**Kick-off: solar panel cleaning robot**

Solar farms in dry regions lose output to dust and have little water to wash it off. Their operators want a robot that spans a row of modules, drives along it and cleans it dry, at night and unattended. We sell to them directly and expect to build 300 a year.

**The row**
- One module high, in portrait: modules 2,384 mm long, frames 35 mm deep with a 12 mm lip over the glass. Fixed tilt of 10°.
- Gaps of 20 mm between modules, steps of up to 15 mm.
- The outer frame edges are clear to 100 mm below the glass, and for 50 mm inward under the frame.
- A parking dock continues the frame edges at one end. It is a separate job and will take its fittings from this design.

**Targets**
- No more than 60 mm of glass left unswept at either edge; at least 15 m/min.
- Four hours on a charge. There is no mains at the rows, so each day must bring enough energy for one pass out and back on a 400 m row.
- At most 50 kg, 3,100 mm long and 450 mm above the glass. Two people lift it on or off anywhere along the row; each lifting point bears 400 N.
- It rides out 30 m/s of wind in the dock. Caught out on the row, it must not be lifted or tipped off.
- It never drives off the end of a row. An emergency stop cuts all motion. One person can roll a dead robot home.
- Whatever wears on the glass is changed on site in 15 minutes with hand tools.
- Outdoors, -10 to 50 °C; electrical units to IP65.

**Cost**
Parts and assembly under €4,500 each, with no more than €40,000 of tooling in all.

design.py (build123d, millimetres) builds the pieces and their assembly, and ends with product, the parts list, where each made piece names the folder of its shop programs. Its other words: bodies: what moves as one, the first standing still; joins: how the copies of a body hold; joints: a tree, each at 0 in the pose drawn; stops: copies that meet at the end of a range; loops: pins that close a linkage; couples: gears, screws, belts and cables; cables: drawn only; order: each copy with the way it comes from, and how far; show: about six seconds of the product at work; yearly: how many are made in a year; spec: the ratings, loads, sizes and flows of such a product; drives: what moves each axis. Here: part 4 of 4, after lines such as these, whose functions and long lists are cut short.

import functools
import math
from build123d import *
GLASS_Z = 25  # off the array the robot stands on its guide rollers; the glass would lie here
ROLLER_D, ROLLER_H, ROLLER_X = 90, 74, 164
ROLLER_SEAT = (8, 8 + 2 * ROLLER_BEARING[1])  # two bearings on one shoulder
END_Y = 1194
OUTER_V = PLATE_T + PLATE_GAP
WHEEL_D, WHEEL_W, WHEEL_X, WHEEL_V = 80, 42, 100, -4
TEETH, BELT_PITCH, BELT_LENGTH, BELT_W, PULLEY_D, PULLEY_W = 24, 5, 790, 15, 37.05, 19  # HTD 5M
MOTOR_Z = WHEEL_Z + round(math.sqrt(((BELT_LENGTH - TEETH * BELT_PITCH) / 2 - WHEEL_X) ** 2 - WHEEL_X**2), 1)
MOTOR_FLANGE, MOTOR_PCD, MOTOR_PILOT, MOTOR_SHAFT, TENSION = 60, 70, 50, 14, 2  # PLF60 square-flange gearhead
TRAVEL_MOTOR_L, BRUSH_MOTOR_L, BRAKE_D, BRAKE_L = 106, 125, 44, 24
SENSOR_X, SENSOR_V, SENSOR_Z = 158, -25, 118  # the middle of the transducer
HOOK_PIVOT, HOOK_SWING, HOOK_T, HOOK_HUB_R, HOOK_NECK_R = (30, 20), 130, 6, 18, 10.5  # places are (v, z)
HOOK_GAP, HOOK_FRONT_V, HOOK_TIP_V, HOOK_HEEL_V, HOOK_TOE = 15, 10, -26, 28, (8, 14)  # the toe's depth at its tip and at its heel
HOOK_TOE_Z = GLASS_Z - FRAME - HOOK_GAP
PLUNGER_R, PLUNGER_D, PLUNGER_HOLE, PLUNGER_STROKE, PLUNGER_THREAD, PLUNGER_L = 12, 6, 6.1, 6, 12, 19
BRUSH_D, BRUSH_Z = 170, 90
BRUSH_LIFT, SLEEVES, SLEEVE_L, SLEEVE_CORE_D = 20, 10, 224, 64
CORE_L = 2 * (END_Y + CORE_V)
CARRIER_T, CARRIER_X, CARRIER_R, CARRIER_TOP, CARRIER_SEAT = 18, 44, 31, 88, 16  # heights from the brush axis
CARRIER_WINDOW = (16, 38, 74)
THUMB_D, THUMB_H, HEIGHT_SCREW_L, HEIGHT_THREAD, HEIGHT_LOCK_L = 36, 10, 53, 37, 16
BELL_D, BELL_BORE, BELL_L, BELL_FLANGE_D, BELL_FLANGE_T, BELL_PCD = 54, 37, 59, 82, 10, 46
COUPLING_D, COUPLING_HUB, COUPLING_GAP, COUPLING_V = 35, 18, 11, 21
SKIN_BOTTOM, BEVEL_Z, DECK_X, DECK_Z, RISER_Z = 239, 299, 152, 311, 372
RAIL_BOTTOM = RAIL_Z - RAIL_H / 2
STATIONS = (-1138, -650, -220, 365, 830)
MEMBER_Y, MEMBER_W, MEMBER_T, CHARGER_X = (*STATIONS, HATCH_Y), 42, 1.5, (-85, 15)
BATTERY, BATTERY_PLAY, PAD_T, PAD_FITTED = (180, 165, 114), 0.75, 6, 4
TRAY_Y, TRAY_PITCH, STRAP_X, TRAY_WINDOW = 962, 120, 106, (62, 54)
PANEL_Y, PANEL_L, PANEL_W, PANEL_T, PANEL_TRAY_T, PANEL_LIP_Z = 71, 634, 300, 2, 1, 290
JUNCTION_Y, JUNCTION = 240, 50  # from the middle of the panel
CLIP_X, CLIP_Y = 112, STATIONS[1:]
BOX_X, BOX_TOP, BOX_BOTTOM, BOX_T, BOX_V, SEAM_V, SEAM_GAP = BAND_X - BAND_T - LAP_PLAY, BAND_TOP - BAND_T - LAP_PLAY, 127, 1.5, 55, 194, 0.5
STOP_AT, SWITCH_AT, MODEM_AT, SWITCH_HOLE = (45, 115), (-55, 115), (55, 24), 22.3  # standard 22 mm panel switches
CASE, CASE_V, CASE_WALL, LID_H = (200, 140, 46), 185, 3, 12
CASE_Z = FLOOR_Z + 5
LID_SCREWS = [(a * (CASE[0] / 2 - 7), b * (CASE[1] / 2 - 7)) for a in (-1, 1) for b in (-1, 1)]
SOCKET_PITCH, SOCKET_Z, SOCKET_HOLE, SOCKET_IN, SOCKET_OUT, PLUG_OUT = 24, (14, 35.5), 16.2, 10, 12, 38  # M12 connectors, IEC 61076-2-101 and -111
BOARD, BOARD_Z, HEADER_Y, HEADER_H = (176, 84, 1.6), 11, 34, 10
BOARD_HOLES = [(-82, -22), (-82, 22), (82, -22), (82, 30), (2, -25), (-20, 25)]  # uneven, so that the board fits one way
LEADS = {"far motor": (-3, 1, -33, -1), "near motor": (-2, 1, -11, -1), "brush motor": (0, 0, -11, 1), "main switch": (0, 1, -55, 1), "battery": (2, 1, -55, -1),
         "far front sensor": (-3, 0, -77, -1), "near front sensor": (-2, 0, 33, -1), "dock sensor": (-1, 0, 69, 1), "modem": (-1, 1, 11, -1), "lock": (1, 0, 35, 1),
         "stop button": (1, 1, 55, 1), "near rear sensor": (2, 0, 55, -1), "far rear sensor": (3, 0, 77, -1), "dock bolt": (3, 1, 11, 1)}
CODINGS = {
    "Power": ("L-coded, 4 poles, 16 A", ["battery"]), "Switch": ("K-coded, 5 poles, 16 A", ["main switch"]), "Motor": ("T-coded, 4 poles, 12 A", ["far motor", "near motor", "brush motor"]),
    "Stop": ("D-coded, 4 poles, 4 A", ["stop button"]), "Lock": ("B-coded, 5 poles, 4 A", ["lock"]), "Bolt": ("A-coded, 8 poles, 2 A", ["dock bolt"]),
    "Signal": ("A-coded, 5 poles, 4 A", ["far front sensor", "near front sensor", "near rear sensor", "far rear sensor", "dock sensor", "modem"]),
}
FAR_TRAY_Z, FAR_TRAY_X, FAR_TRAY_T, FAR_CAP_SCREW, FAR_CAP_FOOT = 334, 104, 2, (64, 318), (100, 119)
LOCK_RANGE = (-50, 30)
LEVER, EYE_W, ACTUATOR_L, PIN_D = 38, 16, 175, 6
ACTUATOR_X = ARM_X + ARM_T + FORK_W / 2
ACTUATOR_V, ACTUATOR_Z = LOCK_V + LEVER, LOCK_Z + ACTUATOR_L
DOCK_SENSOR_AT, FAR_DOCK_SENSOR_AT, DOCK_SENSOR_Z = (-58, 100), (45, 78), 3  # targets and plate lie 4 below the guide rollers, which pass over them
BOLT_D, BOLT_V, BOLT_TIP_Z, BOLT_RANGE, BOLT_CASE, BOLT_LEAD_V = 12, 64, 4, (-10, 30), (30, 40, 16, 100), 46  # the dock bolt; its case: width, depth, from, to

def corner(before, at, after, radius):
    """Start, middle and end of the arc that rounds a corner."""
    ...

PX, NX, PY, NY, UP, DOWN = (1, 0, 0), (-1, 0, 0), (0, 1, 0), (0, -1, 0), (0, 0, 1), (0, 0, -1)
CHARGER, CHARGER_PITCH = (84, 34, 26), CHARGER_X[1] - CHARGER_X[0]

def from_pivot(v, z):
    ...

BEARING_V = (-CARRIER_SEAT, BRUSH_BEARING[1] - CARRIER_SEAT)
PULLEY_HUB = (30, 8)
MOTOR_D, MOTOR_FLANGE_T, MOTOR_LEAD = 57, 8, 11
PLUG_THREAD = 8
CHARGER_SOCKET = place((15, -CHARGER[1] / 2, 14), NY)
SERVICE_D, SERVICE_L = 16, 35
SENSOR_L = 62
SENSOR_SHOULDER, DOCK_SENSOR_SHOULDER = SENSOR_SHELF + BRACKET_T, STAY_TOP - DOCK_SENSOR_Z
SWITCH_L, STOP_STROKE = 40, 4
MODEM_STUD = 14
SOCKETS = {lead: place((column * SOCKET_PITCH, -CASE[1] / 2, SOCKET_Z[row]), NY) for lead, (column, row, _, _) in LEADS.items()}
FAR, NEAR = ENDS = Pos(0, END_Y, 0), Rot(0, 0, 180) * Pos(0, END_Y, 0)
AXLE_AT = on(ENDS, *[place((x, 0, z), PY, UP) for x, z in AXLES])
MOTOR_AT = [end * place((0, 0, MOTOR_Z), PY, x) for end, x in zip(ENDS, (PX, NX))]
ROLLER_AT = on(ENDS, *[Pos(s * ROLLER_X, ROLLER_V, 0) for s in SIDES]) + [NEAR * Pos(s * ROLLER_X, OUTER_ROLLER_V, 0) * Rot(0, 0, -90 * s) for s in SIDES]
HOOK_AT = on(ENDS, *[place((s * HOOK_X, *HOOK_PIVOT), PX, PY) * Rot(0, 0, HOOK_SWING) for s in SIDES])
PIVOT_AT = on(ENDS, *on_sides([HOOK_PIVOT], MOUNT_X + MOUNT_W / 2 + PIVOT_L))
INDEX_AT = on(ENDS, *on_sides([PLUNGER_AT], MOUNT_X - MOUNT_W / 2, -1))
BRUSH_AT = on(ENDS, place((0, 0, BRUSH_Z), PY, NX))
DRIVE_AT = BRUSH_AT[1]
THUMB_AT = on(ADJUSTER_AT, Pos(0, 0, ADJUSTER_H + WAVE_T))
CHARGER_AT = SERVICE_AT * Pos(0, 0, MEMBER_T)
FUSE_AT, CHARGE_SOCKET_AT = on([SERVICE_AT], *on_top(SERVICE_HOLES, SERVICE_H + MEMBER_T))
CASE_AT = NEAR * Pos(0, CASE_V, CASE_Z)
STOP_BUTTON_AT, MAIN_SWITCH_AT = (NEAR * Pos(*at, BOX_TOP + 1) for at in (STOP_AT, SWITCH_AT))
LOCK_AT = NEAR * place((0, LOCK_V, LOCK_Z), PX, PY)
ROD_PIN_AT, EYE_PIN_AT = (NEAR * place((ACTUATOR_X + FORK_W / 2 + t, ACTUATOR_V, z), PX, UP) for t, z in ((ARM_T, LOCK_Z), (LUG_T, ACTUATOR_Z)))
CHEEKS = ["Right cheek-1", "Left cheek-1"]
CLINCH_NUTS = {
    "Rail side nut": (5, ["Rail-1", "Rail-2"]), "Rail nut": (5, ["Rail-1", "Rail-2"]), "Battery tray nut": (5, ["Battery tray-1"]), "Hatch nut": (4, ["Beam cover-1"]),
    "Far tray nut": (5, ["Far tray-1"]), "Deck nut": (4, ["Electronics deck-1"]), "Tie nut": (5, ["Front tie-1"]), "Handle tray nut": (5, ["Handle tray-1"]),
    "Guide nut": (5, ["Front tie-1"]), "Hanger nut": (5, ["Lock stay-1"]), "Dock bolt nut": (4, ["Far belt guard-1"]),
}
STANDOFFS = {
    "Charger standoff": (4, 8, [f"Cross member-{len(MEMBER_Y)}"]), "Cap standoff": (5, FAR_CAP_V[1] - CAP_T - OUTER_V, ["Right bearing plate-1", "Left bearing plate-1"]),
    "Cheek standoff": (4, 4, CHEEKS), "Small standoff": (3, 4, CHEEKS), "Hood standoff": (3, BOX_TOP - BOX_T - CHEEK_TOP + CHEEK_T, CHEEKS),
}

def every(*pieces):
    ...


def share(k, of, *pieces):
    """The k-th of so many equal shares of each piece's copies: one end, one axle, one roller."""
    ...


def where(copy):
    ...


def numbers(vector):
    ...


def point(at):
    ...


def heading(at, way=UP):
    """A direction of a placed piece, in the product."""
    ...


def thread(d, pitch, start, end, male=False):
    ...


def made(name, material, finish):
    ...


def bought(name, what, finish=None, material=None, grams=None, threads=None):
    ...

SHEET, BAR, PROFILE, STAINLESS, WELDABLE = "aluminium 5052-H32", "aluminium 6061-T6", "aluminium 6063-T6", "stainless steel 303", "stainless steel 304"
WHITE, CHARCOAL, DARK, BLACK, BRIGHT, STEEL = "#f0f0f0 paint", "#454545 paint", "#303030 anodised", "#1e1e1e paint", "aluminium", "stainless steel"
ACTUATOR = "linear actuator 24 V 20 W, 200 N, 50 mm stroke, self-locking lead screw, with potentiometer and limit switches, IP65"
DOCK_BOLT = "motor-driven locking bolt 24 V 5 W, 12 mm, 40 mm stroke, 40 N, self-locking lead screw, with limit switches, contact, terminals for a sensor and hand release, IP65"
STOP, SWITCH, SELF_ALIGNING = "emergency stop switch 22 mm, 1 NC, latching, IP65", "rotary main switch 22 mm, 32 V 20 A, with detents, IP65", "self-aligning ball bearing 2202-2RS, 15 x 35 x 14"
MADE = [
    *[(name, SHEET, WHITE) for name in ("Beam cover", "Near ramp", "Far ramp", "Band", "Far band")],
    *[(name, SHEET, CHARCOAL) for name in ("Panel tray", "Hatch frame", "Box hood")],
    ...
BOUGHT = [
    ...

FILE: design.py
    ("Axle pulley", "toothed pulley HTD 5M, 24 teeth, 15 wide, without flanges, bore 15 with keyway", BRIGHT, "aluminium", 42),
    ("Motor pulley", "toothed pulley HTD 5M, 24 teeth, 15 wide, with flanges and hub, bore 14 with keyway", BRIGHT, "aluminium", 58,
     [thread(5, 0.8, *[(0, r / 2, PULLEY_W + PULLEY_HUB[1] / 2) for r in (PULLEY_HUB[0], MOTOR_SHAFT)])]),
    ("Toothed belt", "toothed belt HTD 790-5M-15", "black rubber", "rubber CR", 48),
    ("Coupling hub", "jaw coupling hub 35, bore 14 with keyway", BRIGHT, "aluminium", 48, [thread(5, 0.8, *[(0, r / 2, -COUPLING_HUB / 2) for r in (COUPLING_D, MOTOR_SHAFT)])]),
    ("Coupling spider", "jaw coupling spider 35, 92 Shore A", "#d0a020 plastic", "TPU", 4),
    ("Brush sleeve", "tufted roller brush sleeve 170 x 224, soft nylon bristles on a glass-filled core, 40 square bore", "#0a0a0a plastic", "PA6", 220),
    ("End sleeve", "tufted roller brush sleeve 170 x 224 with one flared end, soft nylon bristles on a glass-filled core, 40 square bore", "#0a0a0a plastic", "PA6", 230),
    ("Solar panel", "flexible solar panel 18 V 35 W, 630 x 300", "#34353a plastic", "PET", 620),
    ("Battery", "LiFePO4 battery 25.6 V 15 Ah, 384 Wh, with thermistor and protection board that bars charging below freezing, IP65", "#20406a plastic", "ABS", 3600),
    ("Solar charger", "potted MPPT boost charger 29.2 V 2 A, IP67", BLACK, "aluminium", 140, [thread(12, 1, point(CHARGER_SOCKET), point(CHARGER_SOCKET * Pos(0, 0, -PLUG_THREAD - 1)))]),
    *[(name, what, "black plastic", "PA6", grams, [thread(16, 1.5, (0, 0, 0), (0, 0, -12), True)])
      for name, what, grams in (("Fuse holder", "panel fuse holder with time-lag fuse 6.3 x 32, 15 A 32 V, IP67", 18), ("Charge socket", "panel socket for a 29.2 V 5 A charger, with screw cap, IP67", 16))],
    *[(f"{use} socket", f"M12 panel socket, {kind}, with leads and board plug, IP67", "black plastic", "PA6", 16 if use in ("Power", "Switch", "Motor") else 10,
       [thread(16, 1.5, (0, 0, 0), (0, 0, -SOCKET_IN), True), thread(12, 1, (0, 0, SOCKET_OUT), (0, 0, SOCKET_OUT - PLUG_THREAD - 1))])
      for use, (kind, _) in CODINGS.items()],
    *[(f"{use} plug", f"M12 cable plug, {kind}, IP67", "black plastic", "TPU", 10, [thread(12, 1, (0, 0, 0), (0, 0, -PLUG_THREAD), True)])
      for use, (kind, _) in (CODINGS | {"Panel": CODINGS["Power"]}).items()],
    *[(name, "thin nut M16 x 1.5", "black plastic", "PA6", 1, [thread(16, 1.5, (0, 0, 0), (0, 0, 4))]) for name in ("Socket nut", "Service nut")],
    ("Cable clip", "self-adhesive cable clip 26 x 14", "black plastic", "PA6", 4),
    ("Edge sensor", "ultrasonic sensor M18 x 1, 24 V 0.5 W, 30 to 300 mm, 30 ms, NPN, IP67", "black plastic", "PBT-GF30", 30, [thread(18, 1, (0, 0, SENSOR_SHOULDER), (0, 0, 0), True)]),
    ("Dock sensor", "inductive sensor M18 x 1, 24 V 0.2 W, 12 mm, NPN, IP67", STEEL, WELDABLE, 45, [thread(18, 1, (0, 0, DOCK_SENSOR_SHOULDER), (0, 0, 0), True)]),
    *[(name, "thin nut M18 x 1", STEEL, WELDABLE, 7, [thread(18, 1, (0, 0, 0), (0, 0, 4))]) for name in ("Sensor nut", "Dock sensor nut")],
    ("Modem", "cellular modem with stub antenna, 24 V 2 W, RS-485, IP67", "#141414 plastic", "ASA", 45, [thread(16, 1.5, (0, 0, 0), (0, 0, -MODEM_STUD), True)]),
    ("Modem nut", "lock nut M16 x 1.5", "black plastic", "PA6", 2, [thread(16, 1.5, (0, 0, 0), (0, 0, 5))]),
    ("Emergency stop", STOP, "#d8c8a8 plastic", "PA6", 30, [thread(22, 1.5, (0, 0, 0), (0, 0, -SWITCH_L - 1), True)]), ("Emergency stop button", STOP, "#e01818 plastic", "PA6", 8),
    ("Main switch", SWITCH, "chrome", "PA6", 35, [thread(22, 1.5, (0, 0, 0), (0, 0, -SWITCH_L - 1), True)]), ("Main switch knob", SWITCH, "#141414 plastic", "PA6", 7),
    ("Switch nut", "panel nut M22 x 1.5", "black plastic", "PA6", 2, [thread(22, 1.5, (0, 0, 0), (0, 0, 5))]),
    ("Stop legend", "legend plate 34 x 34 for 22 mm emergency stops", "#f0d020 plastic", "ASA", 1), ("Switch legend", "legend ring 22 x 38", "#d8b060 plastic", "ASA", 1),
    ("Case", "enclosure base 200 x 140, IP65, with brass inserts, drilled for sockets", "#c8c8c4 plastic", "PC", 230,
     [*[thread(3, 0.5, (x, y, BOARD_Z), (x, y, CASE_WALL)) for x, y in BOARD_HOLES], *[thread(4, 0.7, (x, y, CASE[2]), (x, y, CASE[2] - 10)) for x, y in LID_SCREWS]]),
    ("Gland nut", "lock nut M12 x 1.5", "black plastic", "PA6", 1, [thread(12, 1.5, (0, 0, 0), (0, 0, 5))]),
    ("Case lid", "enclosure lid 200 x 140, IP65", "#c8c8c4 plastic", "PC", 125), ("Case gasket", "enclosure gasket 200 x 140", "black rubber", "rubber EPDM", 3),
    ("Vent plug", "membrane vent plug M12 x 1.5", "black plastic", "PA6", 2, [thread(12, 1.5, (0, 0, 0), (0, 0, -8), True)]),
    ("Lock actuator", ACTUATOR, "#707070 paint", "aluminium", 420), ("Lock actuator rod", ACTUATOR, BRIGHT, "aluminium", 45),
    ("Dock bolt", DOCK_BOLT, BLACK, "aluminium", 240), ("Dock bolt pin", DOCK_BOLT, STEEL, WELDABLE, 68),
]
PIECES = {name: entry for row in (*[made(*m) for m in MADE], *[bought(*b) for b in BOUGHT]) for name, entry in row.items()}
PIECES["Roller circlip"]["flexible"] = PIECES["Stub circlip"]["flexible"] = True
PIECES["Height screw"]["threads"] = [thread(8, 1.25, (0, 0, -HEIGHT_SCREW_L), (0, 0, HEIGHT_THREAD - HEIGHT_SCREW_L), True)]
PIECES["Carrier"]["threads"] = [thread(8, 1.25, *[(0, z, -CARRIER_T / 2) for z in (CARRIER_TOP, CARRIER_WINDOW[2])])]

END_NAMES = ("far", "near")
WHEELS = ("far front wheel", "far rear wheel", "near rear wheel", "near front wheel")
HOOKS = ("far front hook", "far rear hook", "near rear hook", "near front hook")
PLUNGERS = [hook.replace("hook", "plunger") for hook in HOOKS]
ROLLERS = ("far front roller", "far rear roller", "near rear roller", "near front roller", "outer rear roller", "outer front roller")

BODIES = {
    "frame": ["Rail-1"],
    **{wheel: share(k, 4, "Axle", "Axle bearing inner ring", "Axle spacer", "Axle key", "Axle pulley", "Axle washer", "Axle screw", "Wheel hub", "Wheel tyre", "Hub cap", "Hub cap screw") for k, wheel in enumerate(WHEELS)},
    **{roller: share(k, 6, "Roller hub", "Roller tyre", "Roller bearing outer ring", "Roller circlip") for k, roller in enumerate(ROLLERS)},
    **{f"{end} travel": share(k, 2, "Travel motor shaft", "Motor pulley", "Pulley set screw") for k, end in enumerate(END_NAMES)},
    **{f"{end} height screw": share(k, 2, "Height screw", "Height screw clip") for k, end in enumerate(END_NAMES)},
    "far carrier": share(0, 2, "Carrier", "Brush bearing outer ring"),
    "near carrier": share(1, 2, "Carrier", "Brush bearing outer ring") + every("Bell housing", "Bell screw", "Brush motor", "Brush motor screw"),
    "brush": every("Brush core", "Brush sleeve", "End sleeve", "Sleeve pad", "End disc", "Core pin", "Brush stub", "Stub circlip", "Core bolt", "Brush bearing inner ring", "Stub key", "Coupling hub", "Coupling spider", "Coupling washer",
                   "Coupling screw", "Coupling set screw", "Brush motor shaft"),
    "lock": every("Lock shaft", "Lock arm", "Lock lever", "Lock bar", "Lock disc", "Disc washer", "Disc bolt", "Rod pin", "Release nut"),
    **{hook: share(k, 4, "Storm hook") for k, hook in enumerate(HOOKS)}, **{name: share(k, 4, "Hook plunger pin") for k, name in enumerate(PLUNGERS)}, "dock bolt": every("Dock bolt pin"),
    "actuator": ["Lock actuator-1"], "rod": ["Lock actuator rod-1"], "stop button": ["Emergency stop button-1"], "main switch": ["Main switch knob-1"],
}


def joined(pieces, hosts, how):
    """Joins the copies of pieces to their hosts, in equal shares."""
    return [[copy, host, how] for k, host in enumerate(hosts) for copy in share(k, len(hosts), *pieces)]


JOINS = [
    *[join for name, entry in (CLINCH_NUTS | STANDOFFS).items() for join in joined([name], entry[-1], "press")],
    *joined(["Near ramp", "Far ramp", "Band", "Far band"], ["Beam cover-1"], "weld"),  # TIG, dressed flush before the powder coat
    ["Far band-1", "Far ramp-1", "weld"], ["Band-1", "Near ramp-1", "weld"],
    ["Panel tray-1", "Beam cover-1", "glue"], ["Panel tape-1", "Panel tray-1", "glue"], ["Solar panel-1", "Panel tape-1", "glue"], ["Battery pad-1", "Battery tray-1", "glue"],  # elastic adhesive under the tray; the foams are self-adhesive
    *joined(["Cable clip"], every("Cross member")[1:len(STATIONS)], "glue"),
    *joined(["Wheel tyre"], every("Wheel hub"), "overmould"), *joined(["Roller tyre"], every("Roller hub"), "overmould"),  # on primed hubs
    *joined(["Dowel"], every("Side block"), "press"), *joined(["Lock bush"], CHEEKS, "press"), *joined(["Core pin"], every("Brush core"), "press"),
    *joined(["Hook stop pin"], every("Hook bracket"), "press"), *joined(["Edge trim"], every("Inner plate"), "clamp"),
    *[[ring, f"Inner plate-{k // 2 + 1}", "press"] for k, ring in enumerate(every("Axle bearing outer ring")[0::2])],
    *[[ring, f"{('Right', 'Left')[k % 2]} bearing plate-{k // 2 + 1}", "glue"] for k, ring in enumerate(every("Axle bearing outer ring")[1::2])],  # retaining compound in a slip fit
    *joined(["Roller bearing outer ring"], every("Roller hub"), "press"),
    *joined(["Brush bearing outer ring"], every("Carrier"), "press"), *joined(["Brush bearing inner ring"], every("Brush stub"), "press"),
    *joined(["Lock arm", "Lock lever"], ["Lock shaft-1"], "weld"), *joined(["Lock arm"], ["Lock bar-1"], "weld"),  # TIG
]


def joint(body, kind, at, axis, parent="frame", name=None, **more):
    return {"name": name or body, "type": kind, "on": parent, "moves": body, "at": point(at), "axis": list(axis), **more}


def actuator_stroke(angle):
    """How far the rod stands out from where it is drawn when the lock has risen by angle."""
    a = math.radians(angle)
    return round(math.hypot(LEVER * (1 - math.cos(a)), ACTUATOR_L - LEVER * math.sin(a)) - ACTUATOR_L, 1)


STROKE = [actuator_stroke(angle) for angle in LOCK_RANGE[::-1]]
LIFT_TURNS = BRUSH_LIFT / 1.25 * 360
JOINTS = [
    *[joint(f"{end} travel", "hinge", at, PY) for end, at in zip(END_NAMES, MOTOR_AT)],
    *[joint(wheel, "hinge", at, PY) for wheel, at in zip(WHEELS, AXLE_AT)],
    *[joint(roller, "hinge", at * Pos(0, 0, sum(ROLLER_SEAT) / 2), UP) for roller, at in zip(ROLLERS, ROLLER_AT)],
    joint("near carrier", "slide", BRUSH_AT[1], UP, name="brush height", range=[0, BRUSH_LIFT]),
    joint("far carrier", "slide", BRUSH_AT[0], UP, name="far brush height", range=[0, BRUSH_LIFT]),
    *[joint(f"{end} height screw", "hinge", THUMB_AT[k], DOWN, range=[0, LIFT_TURNS], holds_by=share(k, 2, "Height lock screw", "Height screw")) for k, end in enumerate(END_NAMES)],
    joint("brush", "hinge", DRIVE_AT * Pos(0, 0, sum(BEARING_V) / 2), PY, "near carrier"),
    joint("lock", "hinge", LOCK_AT, NX, range=list(LOCK_RANGE)),
    joint("actuator", "hinge", where("Lock actuator-1"), NX, name="actuator swing"),
    joint("rod", "slide", where("Lock actuator rod-1"), DOWN, "actuator", name="lock stroke", range=STROKE),
    joint("dock bolt", "slide", where("Dock bolt pin-1"), DOWN, range=list(BOLT_RANGE)),
    *[joint(name, "slide", at, heading(at), range=[0, PLUNGER_STROKE], holds_by=share(k, 4, "Hook plunger pin", "Hook plunger")) for k, (name, at) in enumerate(zip(PLUNGERS, INDEX_AT))],
    # The hooks are swung shut on the array, where they hang past the modules' edges
    *[joint(hook, "hinge", at, heading(at, DOWN), range=[0, HOOK_SWING], after={PLUNGERS[k]: PLUNGER_STROKE}, holds_by=share(k, 4, "Hook plunger pin", "Storm hook"))
      for k, (hook, at) in enumerate(zip(HOOKS, HOOK_AT))],
    joint("stop button", "slide", STOP_BUTTON_AT, DOWN, range=[0, STOP_STROKE], holds_by=every("Emergency stop button", "Emergency stop")),
    joint("main switch", "hinge", MAIN_SWITCH_AT, UP, range=[0, 90], holds_by=every("Main switch knob", "Main switch")),
]


# ---- Cables
def near(x, v, z):
    return (NEAR * Pos(x, v, z)).position


def cable(d, corners, ends_on="frame"):
    """A cable along corners, each rounded to three diameters; its last run belongs to the body that it ends on."""
    corners = [Vector(c) for c in corners]
    ways = [numbers((b - a).normalized()) for a, b in zip(corners, corners[1:])]
    through = [["frame", numbers(corners[0]), ways[0]]]
    for k in range(1, len(corners) - 1):
        start, _, end = corner(*corners[k - 1:k + 2], 3.05 * d)
        body = ends_on if k == len(corners) - 2 else "frame"
        through += [[body, numbers(start), ways[k - 1]], [body, numbers(end), ways[k]]]
    return {"d": d, "finish": "black rubber", "through": [*through, [ends_on, numbers(corners[-1]), ways[-1]]]}


PLUG_V, TURN_V, LANE_Z, LANES = CASE_V - CASE[1] / 2 - SOCKET_OUT - PLUG_OUT, 45, RAIL_BOTTOM + 18, (CLIP_X - 9, CLIP_X - 1, CLIP_X + 8)
SENSOR_LEAD_X, SENSOR_LEAD_Z = 58, SENSOR_Z + SENSOR_L + 20
SENSOR_Y, LEAD_Y, LEAD_X = END_Y + SENSOR_V, END_Y + MOTOR_LEAD - TRAVEL_MOTOR_L, MOTOR_D / 2 + 5
BATTERY_Y, JUNCTION_Z = TRAY_Y - BATTERY[1] / 2, DECK_Z - 8


def in_case(lead):
    """A socket's wires, drawn as one, over the board's parts and down to its header."""
    _, row, header_x, edge = LEADS[lead]
    x, wall, z = SOCKETS[lead].position
    bend, over = wall + SOCKET_IN + 9, CASE[2] + (4, -4)[row]
    riser = [] if row else [(x + SOCKET_PITCH / 2, bend, over)]
    corners = [(x, wall + SOCKET_IN, z), (x, bend, z), *riser, *[(header_x, edge * HEADER_Y, height) for height in (over, BOARD_Z + BOARD[2] + HEADER_H)]]
    return [(CASE_AT * Pos(*p)).position for p in corners]


def from_plug(lead, *stations):
    """Out of a lead's plug, straight back to each v."""
    x, _, z = SOCKETS[lead].position
    return [near(x, v, CASE_Z + z) for v in (PLUG_V, *stations)]

def to_window(lead, x=None, rise=0):
    """Toward a window of the inner plate; the inner columns step aside to x, to pass the belt."""
    if x is None:
        return from_plug(lead)
    start = from_plug(lead, PLUG_V - 10)
    return [*start, Vector(x, -END_Y - OUTER_V, start[0].Z + rise)]


def down_the_beam(start, lane):
    return [*start, (start[-1].X, -1050, start[-1].Z), (lane, -750, LANE_Z)]


def to_sensor(side, x, y, z):
    """From above the sensor's plane, aslant under the rail and down into it."""
    return [(side * x, y, z), (side * SENSOR_X, y, SENSOR_LEAD_Z), (side * SENSOR_X, y, SENSOR_Z + SENSOR_L)]


def near_sensor(lead, side):
    start = to_window(lead, side * SENSOR_LEAD_X)
    return [*start, *to_sensor(side, SENSOR_LEAD_X, -SENSOR_Y, start[0].Z)]


def far_sensor(lead, side):
    return [*down_the_beam(to_window(lead), side * LANES[1]), *to_sensor(side, LANES[1], SENSOR_Y, LANE_Z)]


def to_switch(lead, at):
    """With a loop, so that the hood can be lifted before the plug is drawn."""
    start, (x, v), high, low = from_plug(lead, TURN_V), at, 325, 303
    return [*start, (start[1].X, start[1].Y, high), near(x, 62, high), near(x, 85, low), near(x, v, low), near(x, v, BOX_TOP - SWITCH_L)]


def under_the_deck(lead, x, z):
    return [*from_plug(lead, TURN_V), near(x, TURN_V, z)]


def to_battery(at):
    """From the side of a fitting on the service bracket."""
    x, y, z = (at * Pos(0, SERVICE_D / 2, 9 - SERVICE_L)).position
    return [(x, y, z), (x, BATTERY_Y, z)]


PANEL_PLUG_END, CHARGER_OUTLET = (where("Panel plug-1") * Pos(0, 0, PLUG_OUT)).position, (CHARGER_AT * Pos(25, CHARGER[1] / 2, 14)).position

# Supply rails
#   BAT    25.6 V, 10 A rated, 15.6 A for seconds: battery with its own protection, the 15 A time-lag fuse under the hatch, 2 x 1.5 mm2 to J1, main switch on J2; sockets, J1 and J2 are the 16 A kind.
#   +24V   after the main switch. Behind F2 (0.75 A) it feeds converter U1 and, through Q3, AUX.
#   AUX    sensors, modem and the stop circuit. The controller switches it off in the dock and wakes on its timer, so the parked robot takes 0.3 W.
#   MOTOR  +24V through relays K2 and K1 (16 A) in series, 10 A rated: the three gearmotors and the bridges U4 and U7. Nothing lies across either contact, so each cuts the rail alone.
#          Both coils run through the stop button (J3, NC), which also clears latch U6: releasing it starts nothing. The precharge (Q5, D15, R23) is fed through the stop button too.
#          With the relays open, clamp D16 takes what the braking motors feed back.
#          Before each start the controller closes each relay alone and reads MOTOR, which finds a welded contact; then it precharges the rail, closes both and ends the precharge.
#   +3V3   U1, 0.5 A: controller U2, RS-485 port U3, tilt sensor U5, latch U6, the lock's potentiometer.
#   Charge solar panel (18 V, 2 A) to the charger; the charger (29.2 V, 1.2 A) and the socket under the hatch to the battery's charge port.
# Loads
#   Far travel motor J4, near travel motor J5 (2.5 A, 3.5 peak), brush motor J6 (4 A, 7.5 peak): each has its own driver and Hall encoder; 2 x 1 mm2 and an RS-485 pair.
#   The travel motors' drivers release their brakes, which close when MOTOR is cut; the wing screws lift them by hand.
#   Lock actuator J7 (0.9 A, potentiometer) on bridge U4 and dock bolt J14 (0.2 A, contact) on bridge U7, each stopped by its own limit switches; either can try again while the other holds.
#   Edge sensors J8 to J11: NPN into pull-ups, closed while they see glass, so a broken lead reads as an edge; any one stops both drives.
#   Near dock sensor J15, and the far one, which is wired into the dock bolt's case and shares its lead to J14: NPN into pull-ups. Modem J12: RS-485.
# The case is wired and shut on the bench; every lead plugs into its rear wall. The plugs on the board, and those at motors and sensors, are not drawn
CABLES = [
    *[cable(2.5, in_case(lead)) for lead in LEADS],
    cable(4, near_sensor("near front sensor", 1)), cable(4, near_sensor("near rear sensor", -1)), cable(4, far_sensor("far front sensor", 1)), cable(4, far_sensor("far rear sensor", -1)),
    cable(6, [*down_the_beam(to_window("battery", -54), -LANES[0]), (-LANES[0], FUSE_AT.position.Y, LANE_Z), (FUSE_AT.position.X - SERVICE_D / 2, FUSE_AT.position.Y, LANE_Z)]),
    cable(6, to_battery(FUSE_AT)), cable(5, to_battery(CHARGE_SOCKET_AT)), cable(5, [CHARGER_OUTLET, (CHARGER_OUTLET.X, BATTERY_Y, CHARGER_OUTLET.Z)]),
    cable(5, [(0, PANEL_Y + JUNCTION_Y + JUNCTION / 2, JUNCTION_Z), (0, 430, JUNCTION_Z), PANEL_PLUG_END - Vector(0, 25, 0), PANEL_PLUG_END]),
    cable(6, [*down_the_beam(to_window("far motor"), LANES[2]), (LANES[2], LEAD_Y - 70, LANE_Z), (LANES[2], LEAD_Y, MOTOR_Z), (LEAD_X, LEAD_Y, MOTOR_Z)]),
    cable(6, [*to_window("near motor", 54), (54, -LEAD_Y, MOTOR_Z), (LEAD_X, -LEAD_Y, MOTOR_Z)]),
    cable(6, [*under_the_deck("brush motor", -12, 190), near(0, 212, 165), near(0, 212, BRUSH_Z + 15), near(0, BELL_L + BRUSH_MOTOR_L + 5, BRUSH_Z + 15)], "near carrier"),
    cable(4, [*down_the_beam(to_window("modem", MODEM_AT[0], 15), LANES[0]), (LANES[0], 1000, LANE_Z), (LANES[0], 1060, 300), (MODEM_AT[0], 1130, 300),
              (MODEM_AT[0], END_Y + MODEM_AT[1], 300), (MODEM_AT[0], END_Y + MODEM_AT[1], FAR_TRAY_Z - MODEM_STUD)]),
    cable(6, to_switch("main switch", SWITCH_AT)), cable(4, to_switch("stop button", STOP_AT)),
    cable(5, [*under_the_deck("lock", SOCKET_PITCH, ACTUATOR_Z - 28), near(ACTUATOR_X, 90, ACTUATOR_Z - 28), near(ACTUATOR_X, ACTUATOR_V - 52, ACTUATOR_Z - 28)], "actuator"),
    cable(5, [*down_the_beam(to_window("dock bolt"), -LANES[2]), (-LANES[2], END_Y + BOLT_LEAD_V, LANE_Z), (0, END_Y + BOLT_LEAD_V, 180), (0, END_Y + BOLT_LEAD_V, BOLT_CASE[3])]),
    cable(4, [(FAR * Pos(*at)).position for at in ((*FAR_DOCK_SENSOR_AT, DOCK_SENSOR_Z + SENSOR_L), (*FAR_DOCK_SENSOR_AT, BOLT_CASE[3] - 12), (BOLT_CASE[0] / 2, BOLT_V, BOLT_CASE[3] - 12))]),
    cable(4, [*under_the_deck("dock sensor", -SOCKET_PITCH, 190), near(*DOCK_SENSOR_AT, 160), near(*DOCK_SENSOR_AT, DOCK_SENSOR_Z + SENSOR_L)]),
]


# ---- Order of assembly
def put(copies, way=UP, travel=60):
    """Steps that bring copies in along way, which is given in each piece's own coordinates."""
    ways = {}
    for copy in copies:
        ways.setdefault(tuple(heading(where(copy), way)), []).append(copy)
    return [{"put": same, "from": list(direction), "travel": travel} for direction, same in ways.items()]


def one_by_one(copies, way=UP, travel=60):
    return [step for copy in copies for step in put([copy], way, travel)]


def group(name, way, travel, *steps, **more):
    coming = more if "path" in more else {"from": list(way), "travel": travel, **more}
    return [{"group": name, "steps": [step for some in steps for step in some]}, {"put": [f"@{name}"], **coming}]


def with_inserts(host, way, travel, *more):
    """A piece with its clinch nuts or standoffs pressed in aside."""
    pressed = [step for name, entry in (CLINCH_NUTS | STANDOFFS).items() if host in entry[-1]
               for step in put(share(entry[-1].index(host), len(entry[-1]), name), UP if name in CLINCH_NUTS else DOWN, 8 if name in CLINCH_NUTS else 40)]
    return group(f"{host} fitted", way, travel, [{"put": [host]}], pressed, *more) if pressed or more else [{"put": [host], "from": list(way), "travel": travel}]


def on_sleeves(screws, sleeves, travel=60, threading=20):
    """Each screw takes its sleeve in with it."""
    return [step for screw, sleeve in zip(screws, sleeves) for step in group(f"{screw} with sleeve", heading(where(screw)), travel, [{"put": [screw]}], put([sleeve], DOWN, threading))]


def guide_roller(k):
    def own(*pieces):
        return share(k, 6, *pieces)

    rings = own("Roller bearing inner ring", "Roller bearing outer ring")
    return group(ROLLERS[k], DOWN, 60, [{"put": own("Roller hub")}, {"put": own("Roller tyre"), "in_place": "poured"}], put(rings[0::2], UP, 80), put(rings[1::2], UP, 80), put(own("Roller circlip"), UP, 80),
                 put(own("Spindle"), UP, 100), put(own("Spindle washer")), put(own("Spindle screw")), put([every("Collar", "Outer collar")[k]]), put(own("Collar set screw")))


def storm_hook(k):
    def own(*pieces):
        return share(k, 4, *pieces)

    return group(f"{HOOKS[k]} on its bracket", heading(ENDS[k // 2], PY), 60, [{"put": own("Hook bracket")}], put(own("Hook stop pin"), UP, 30),
                 [{"put": own("Storm hook"), "from": heading(PIVOT_AT[k]), "travel": 20}], put(own("Hook washer")), put(own("Hook pivot")), put(own("Hook plunger", "Hook plunger pin")))


def drive_unit(k):
    def own(*pieces):
        return share(k, 2, *pieces)

    outward, inward = heading(ENDS[k], PY), heading(ENDS[k], NY)
    rings, spacers = own("Axle bearing inner ring", "Axle bearing outer ring"), own("Axle spacer")
    wheels = [step for hub, tread in zip(own("Wheel hub"), own("Wheel tyre")) for step in group(f"{hub} with tyre", inward, 60, [{"put": [hub]}, {"put": [tread], "in_place": "poured"}])]
    adjuster = group(f"{END_NAMES[k]} adjuster", UP, 60, [{"put": own("Adjuster block")}], put(own("Wave washer")), put(own("Height screw"), UP, 70), put(own("Height screw clip"), NX, 20))
    carrier = group(f"{END_NAMES[k]} carrier with bearing", inward, 60, [{"put": own("Carrier")}], put(own("Brush bearing inner ring", "Brush bearing outer ring")), put(own("Brush stub"), DOWN),
                    [] if k else put(every("Stub circlip"), UP, 30), adjuster)
    # The belt goes on with the motor low in its slots, and is tensioned as the motor is drawn up and screwed fast
    belt_drive = group(f"{END_NAMES[k]} belt on its pulley", outward, 60, [{"put": own("Motor pulley")}, {"put": own("Toothed belt"), "path": [[0, 0, 10], [40 * v for v in outward]]}])
    plates = [step for plate in own("Right bearing plate", "Left bearing plate") for step in with_inserts(plate, outward, 40)]
    bell, hooks = [*put(every("Stub key"), PX, 10), *put(every("Bell housing"), UP, 80), *put(every("Bell screw"))] * k, [*storm_hook(2 * k), *storm_hook(2 * k + 1)]
    if k:
        guard = [{"put": every("Near belt guard"), "path": [[2 * v for v in outward], [0, 0, -90]]}, *hooks, *put(every("Guard screw")[2:4])]
    else:
        guard = [*with_inserts("Far belt guard-1", outward, 60), *hooks, *put(every("Guard screw")[:2] + every("Guard screw")[4:]), *put(every("Dock bolt", "Dock bolt pin"), PY), *put(every("Dock bolt screw")),
                 *put(every("Dock bracket"), PY), *put(every("Dock bracket screw")), *put(own("Dock sensor")), *put(own("Dock sensor nut"))]
    return group(
        f"{END_NAMES[k]} unit", outward, 120,
        [{"put": own("Inner plate")}], put(own("Edge trim"), UP, 15), carrier, put(own("Guide bush")), put(own("Guide screw")), put(own("Adjuster screw")), put(own("Height lock screw")),
        put(rings[0::2], DOWN), put(own("Axle"), DOWN), put(spacers[0::2]), put(own("Axle key"), PX, 15), put(own("Axle pulley")), put(spacers[1::2]),
        put(own("Travel motor", "Travel motor shaft"), DOWN), put(own("Motor washer")), put(own("Travel motor screw")), belt_drive, put(own("Pulley set screw"), UP, 20),
        [{"put": own("Side block"), "from": outward, "travel": 40}], put(own("Dowel")), put(own("Inner block bolt")),
        bell, plates, put(own("Right end post", "Left end post"), PY), put(own("Post bolt")), put(rings[1::2]), put(own("Axle washer")), put(own("Axle screw")), guard,
        wheels, put(own("Hub cap")), put(own("Hub cap screw")),
        guide_roller(2 * k), guide_roller(2 * k + 1), put(own("Collar washer"), UP, 20), put(own("Collar bolt"), UP, 55),
        put(own("Sensor bracket"), NY), put(own("Bracket screw")), put(own("Edge sensor"), UP, 30), put(own("Sensor nut"), UP, 20))


def lock_guide(k):
    return group(f"Lock guide-{k + 1} with posts", DOWN, 60, [{"put": share(k, 2, "Lock guide")}, {"put": share(k, 2, "Skid post"), "from": list(PY), "travel": 40}], put(share(k, 2, "Inner post screw")))


SPARE_MEMBER = f"Cross member-{len(MEMBER_Y)}"
ORDER = [step for some in (
    # Frame, battery and charger
    [{"put": ["Brush hood-1"]}], put(every("Cross member")[:-1]), with_inserts(SPARE_MEMBER, UP, 40), with_inserts("Rail-1", UP, 60), with_inserts("Rail-2", UP, 60),
    with_inserts("Battery tray-1", DOWN, 40), put(every("Frame screw")), put(every("Cable clip")),
    group("service bracket", UP, 80, [{"put": every("Service bracket")}], put(every("Fuse holder", "Charge socket")), put(every("Service nut"), UP, 40)), put(every("Solar charger")), put(every("Charger screw")),
    put(every("Battery pad")), put(every("Battery")), put(every("Battery strap"), UP, 140), put(every("Strap screw")),
    # Drive units and brush motor
    drive_unit(0), drive_unit(1), put(every("Rail bolt", "Upper rail bolt")), on_sleeves(every("Brake release screw"), every("Release sleeve"), 15, 45),
    put(["Coupling hub-1"], UP, 80), put(every("Coupling washer")), put(every("Coupling screw")), put(every("Coupling spider")),
    group("brush motor", NY, 60, [{"put": every("Brush motor", "Brush motor shaft")}], put(["Coupling hub-2"]), put(every("Coupling set screw"))), put(every("Brush motor screw"), UP, 20),
    # Near box and lock
    group("box frame", NY, 220, [{"put": every("Lock stay")}], put(every("Hanger nut"), UP, 8), put(["Dock sensor-2"]), put(["Dock sensor nut-2"]),
          *[with_inserts(cheek, way, 60, put([bush])) for cheek, way, bush in zip(CHEEKS, (NX, PX), every("Lock bush"))], put(every("Hanger screw"))),
    put(every("Cheek washer", "Stay washer"), UP, 20), put(every("Cheek bolt", "Stay screw"), UP, 25),
    group("lock frame", DOWN, 80, [{"put": ["Lock shaft-1"]}], put(["Lock arm-1"], UP, 100), put(["Lock arm-2"], DOWN, 100), put(every("Lock lever"), UP, 80), put(every("Lock bar"), UP, 100)),
    put(every("Lock disc")), put(every("Disc washer")), put(every("Disc bolt")),
    with_inserts("Electronics deck-1", NY, 220, put(every("Actuator lug"), DOWN), put(every("Lug screw")), put(every("Case")), put(every("Case screw")),
                 put(every(*[f"{use} socket" for use in CODINGS], "Vent plug")), put(every("Socket nut", "Gland nut"), UP, 12),
                 put(every("Controller board")), put(every("Board screw")), put(every("Case gasket")), put(every("Case lid")), put(every("Lid screw")),
                 put(every("Lock actuator", "Lock actuator rod"), DOWN), [{"put": ["Eye pin-1"], "path": [heading(EYE_PIN_AT, (0, 0, 45)), [0, 0, -200]]}], put(every("Pin clip"), NX, 15)),
    put(every("Deck screw")), put(every("Rod pin"), UP, 40), put(every("Release nut"), UP, 15), put(every(*[f"{use} plug" for use in CODINGS]), UP, 12),
    with_inserts("Front tie-1", NY, 80, lock_guide(0), lock_guide(1), put(every("Lock guide screw")), put(every("Lock skid"), DOWN), put(every("Skid screw"), UP, 20)),
    guide_roller(4), guide_roller(5), put(every("Shelf bolt"), UP, 25), with_inserts("Handle tray-1", NY, 120), put(every("Handle tray screw")),
    # Covers and handles
    with_inserts("Far tray-1", PY, 80, put(every("Modem")), put(every("Modem nut"), UP, 20)), put(["Handle-1"]), put(share(0, 2, "Handle screw")),
    group("white body", UP, 300, [{"put": ["Beam cover-1"]}], put(every("Near ramp", "Far ramp"), UP, 100), put(every("Band", "Far band"), PY), put(every("Hatch nut")),
          put(every("Panel tray")), put(every("Panel tape")), put(every("Solar panel"))),
    put(every("Cover screw")), [{"put": every("Panel plug"), "path": [[0, -12, 0], [0, 0, 100]]}], put(every("Hatch window")), put(every("Hatch frame")), put(every("Hatch screw")),
    group("box hood", UP, 300, [{"put": ["Box hood-1"]}], put(every("Stop legend", "Switch legend")), put(every("Emergency stop", "Emergency stop button")), put(every("Main switch", "Main switch knob")),
          put(every("Switch nut")), path=[[0, -5, 0], [0, 0, 300]]),
    put(every("Box screw")[:4] + every("Small screw")[:6]),
    put(every("Far cap", "Near cap"), PY, 120), on_sleeves(every("Cap screw"), every("Cap sleeve")), put(every("Box screw")[4:] + every("Small screw")[6:]),
    put(["Handle-2"]), on_sleeves(share(1, 2, "Handle screw"), every("Cap sleeve")[-2:]),
    # The brush goes in last, from below, as it does when it is changed
    group("brush", DOWN, 200, [{"put": ["Brush core-1"]}], one_by_one(every("Brush sleeve"), UP, CORE_L), put(every("End sleeve"), UP, 300), put(every("Sleeve pad")), put(every("End disc")), put(every("Core pin")),
          turn={"at": [0, 0, BRUSH_Z], "axis": list(PY), "angle": -90}),
    put(every("Core bolt")),
) for step in some]

PASS = 720
product = {
    "name": "Row-spanning solar panel cleaning robot",
    "yearly": 300,
    "pieces": PIECES,
    "bodies": BODIES,
    "joins": JOINS,
    "joints": JOINTS,
    "stops": [
        *[{"joint": name, "at": at, "between": [f"Carrier-{k + 1}", share(k, 2, "Guide bush")[bush]]} for k, name in enumerate(("far brush height", "brush height")) for at, bush in ((0, 1), (BRUSH_LIFT, 0))],
        *[{"joint": hook, "at": at, "between": share(k, 4, "Storm hook", "Hook stop pin")} for k, hook in enumerate(HOOKS) for at in (0, HOOK_SWING)],
    ],
    "loops": [
        {"between": ["rod", "lock"], "at": point(where("Lock actuator rod-1")), "axis": list(PX)},
        {"between": ["far carrier", "brush"], "at": point(BRUSH_AT[0] * Pos(0, 0, sum(BEARING_V) / 2)), "axis": list(PY)},
    ],
    "couples": [
        *[{"follows": wheel, "drive": f"{END_NAMES[k // 2]} travel", "between": [f"Axle pulley-{k + 1}", f"Motor pulley-{k // 2 + 1}"], "belt": f"Toothed belt-{k // 2 + 1}"} for k, wheel in enumerate(WHEELS)],
        {"follows": "brush height", "drive": "near height screw", "ratio": BRUSH_LIFT / LIFT_TURNS, "between": ["Carrier-2", "Height screw-2"]},
        {"follows": "far height screw", "drive": "far brush height", "ratio": LIFT_TURNS / BRUSH_LIFT, "between": ["Height screw-1", "Carrier-1"]},
    ],
    "drives": [
        *[{"joint": f"{end} travel", "by": share(k, 2, "Travel motor", "Travel motor shaft"), "rated": 5, "peak": 7, "speed": 480, "brake": True} for k, end in enumerate(END_NAMES)],
        {"joint": "brush", "by": every("Brush motor", "Brush motor shaft"), "rated": 2.3, "peak": 4.5, "speed": 1800},
        {"joint": "lock stroke", "by": every("Lock actuator", "Lock actuator rod"), "rated": 200, "peak": 300, "speed": 15},
        {"joint": "dock bolt", "by": every("Dock bolt", "Dock bolt pin"), "rated": 40, "peak": 60, "speed": 15},
    ],
    "cables": CABLES,
    "order": ORDER,
    "show": [
        {"move": {"lock stroke": STROKE[0], "dock bolt": BOLT_RANGE[0]}, "seconds": 1.3},
        {"move": {"brush": -3600, "far travel": PASS, "near travel": PASS, **{roller: PASS * WHEEL_D / ROLLER_D * (-1 if "far" in roller else 1) for roller in ROLLERS}}, "seconds": 2, "steady": True},
        {"move": {"brush": 0, "far travel": 0, "near travel": 0, **dict.fromkeys(ROLLERS, 0)}, "seconds": 2, "steady": True},
        {"move": {"lock stroke": 0, "dock bolt": 0}, "seconds": 1.3},
    ],
    # Power at work: brush 31 W (0.7 N m at 300 rpm), travel 19 W (39 N at 20 m/min), brakes 4 W, sensors, modem and relays 6 W: 60 W, or 5.8 h on nine tenths of the pack.
    # The panel yields 70 to 130 Wh a day, of which the parked robot takes 7: one to two hours of cleaning.
    # Loads: 400 N on each handle. A wind of 30 m/s on the parked robot, 460 N, which lock and dock bolt share about evenly; with 260 N of lift, it pulls 230 N on each windward hook.
    # One end held at a step while the other pulls with its rated 125 N: 900 N on a guide roller at each end.
    # IP65 holds for each electric unit and for the board's case; the covers only shed rain and are open below
    "spec": {"grams": 47000, "volts": 25.6, "watts": 60, "run_hours": 4, "ip": 65, "use": "outdoor", "celsius": [-10, 50],
             "loads": [*[{"on": handle, "newtons": 400, "way": list(UP)} for handle in every("Handle")],
                       {"on": "Lock bar-1", "newtons": 460, "way": list(PX)}, {"on": "Dock bolt pin-1", "newtons": 230, "way": list(PX)},
                       *[{"on": hook, "newtons": 300, "way": heading(where(hook), NY), "at": point(where(hook) * Pos(from_pivot(HOOK_TIP_V / 2, HOOK_TOE_Z)))} for hook in every("Storm hook")[::2]],
                       *[{"on": f"Roller hub-{k}", "newtons": 900, "way": list(way), "at": point(where(f"Roller hub-{k}") * Pos(0, 0, GLASS_Z / 2))} for k, way in ((1, PY), (3, NY))]]},
}
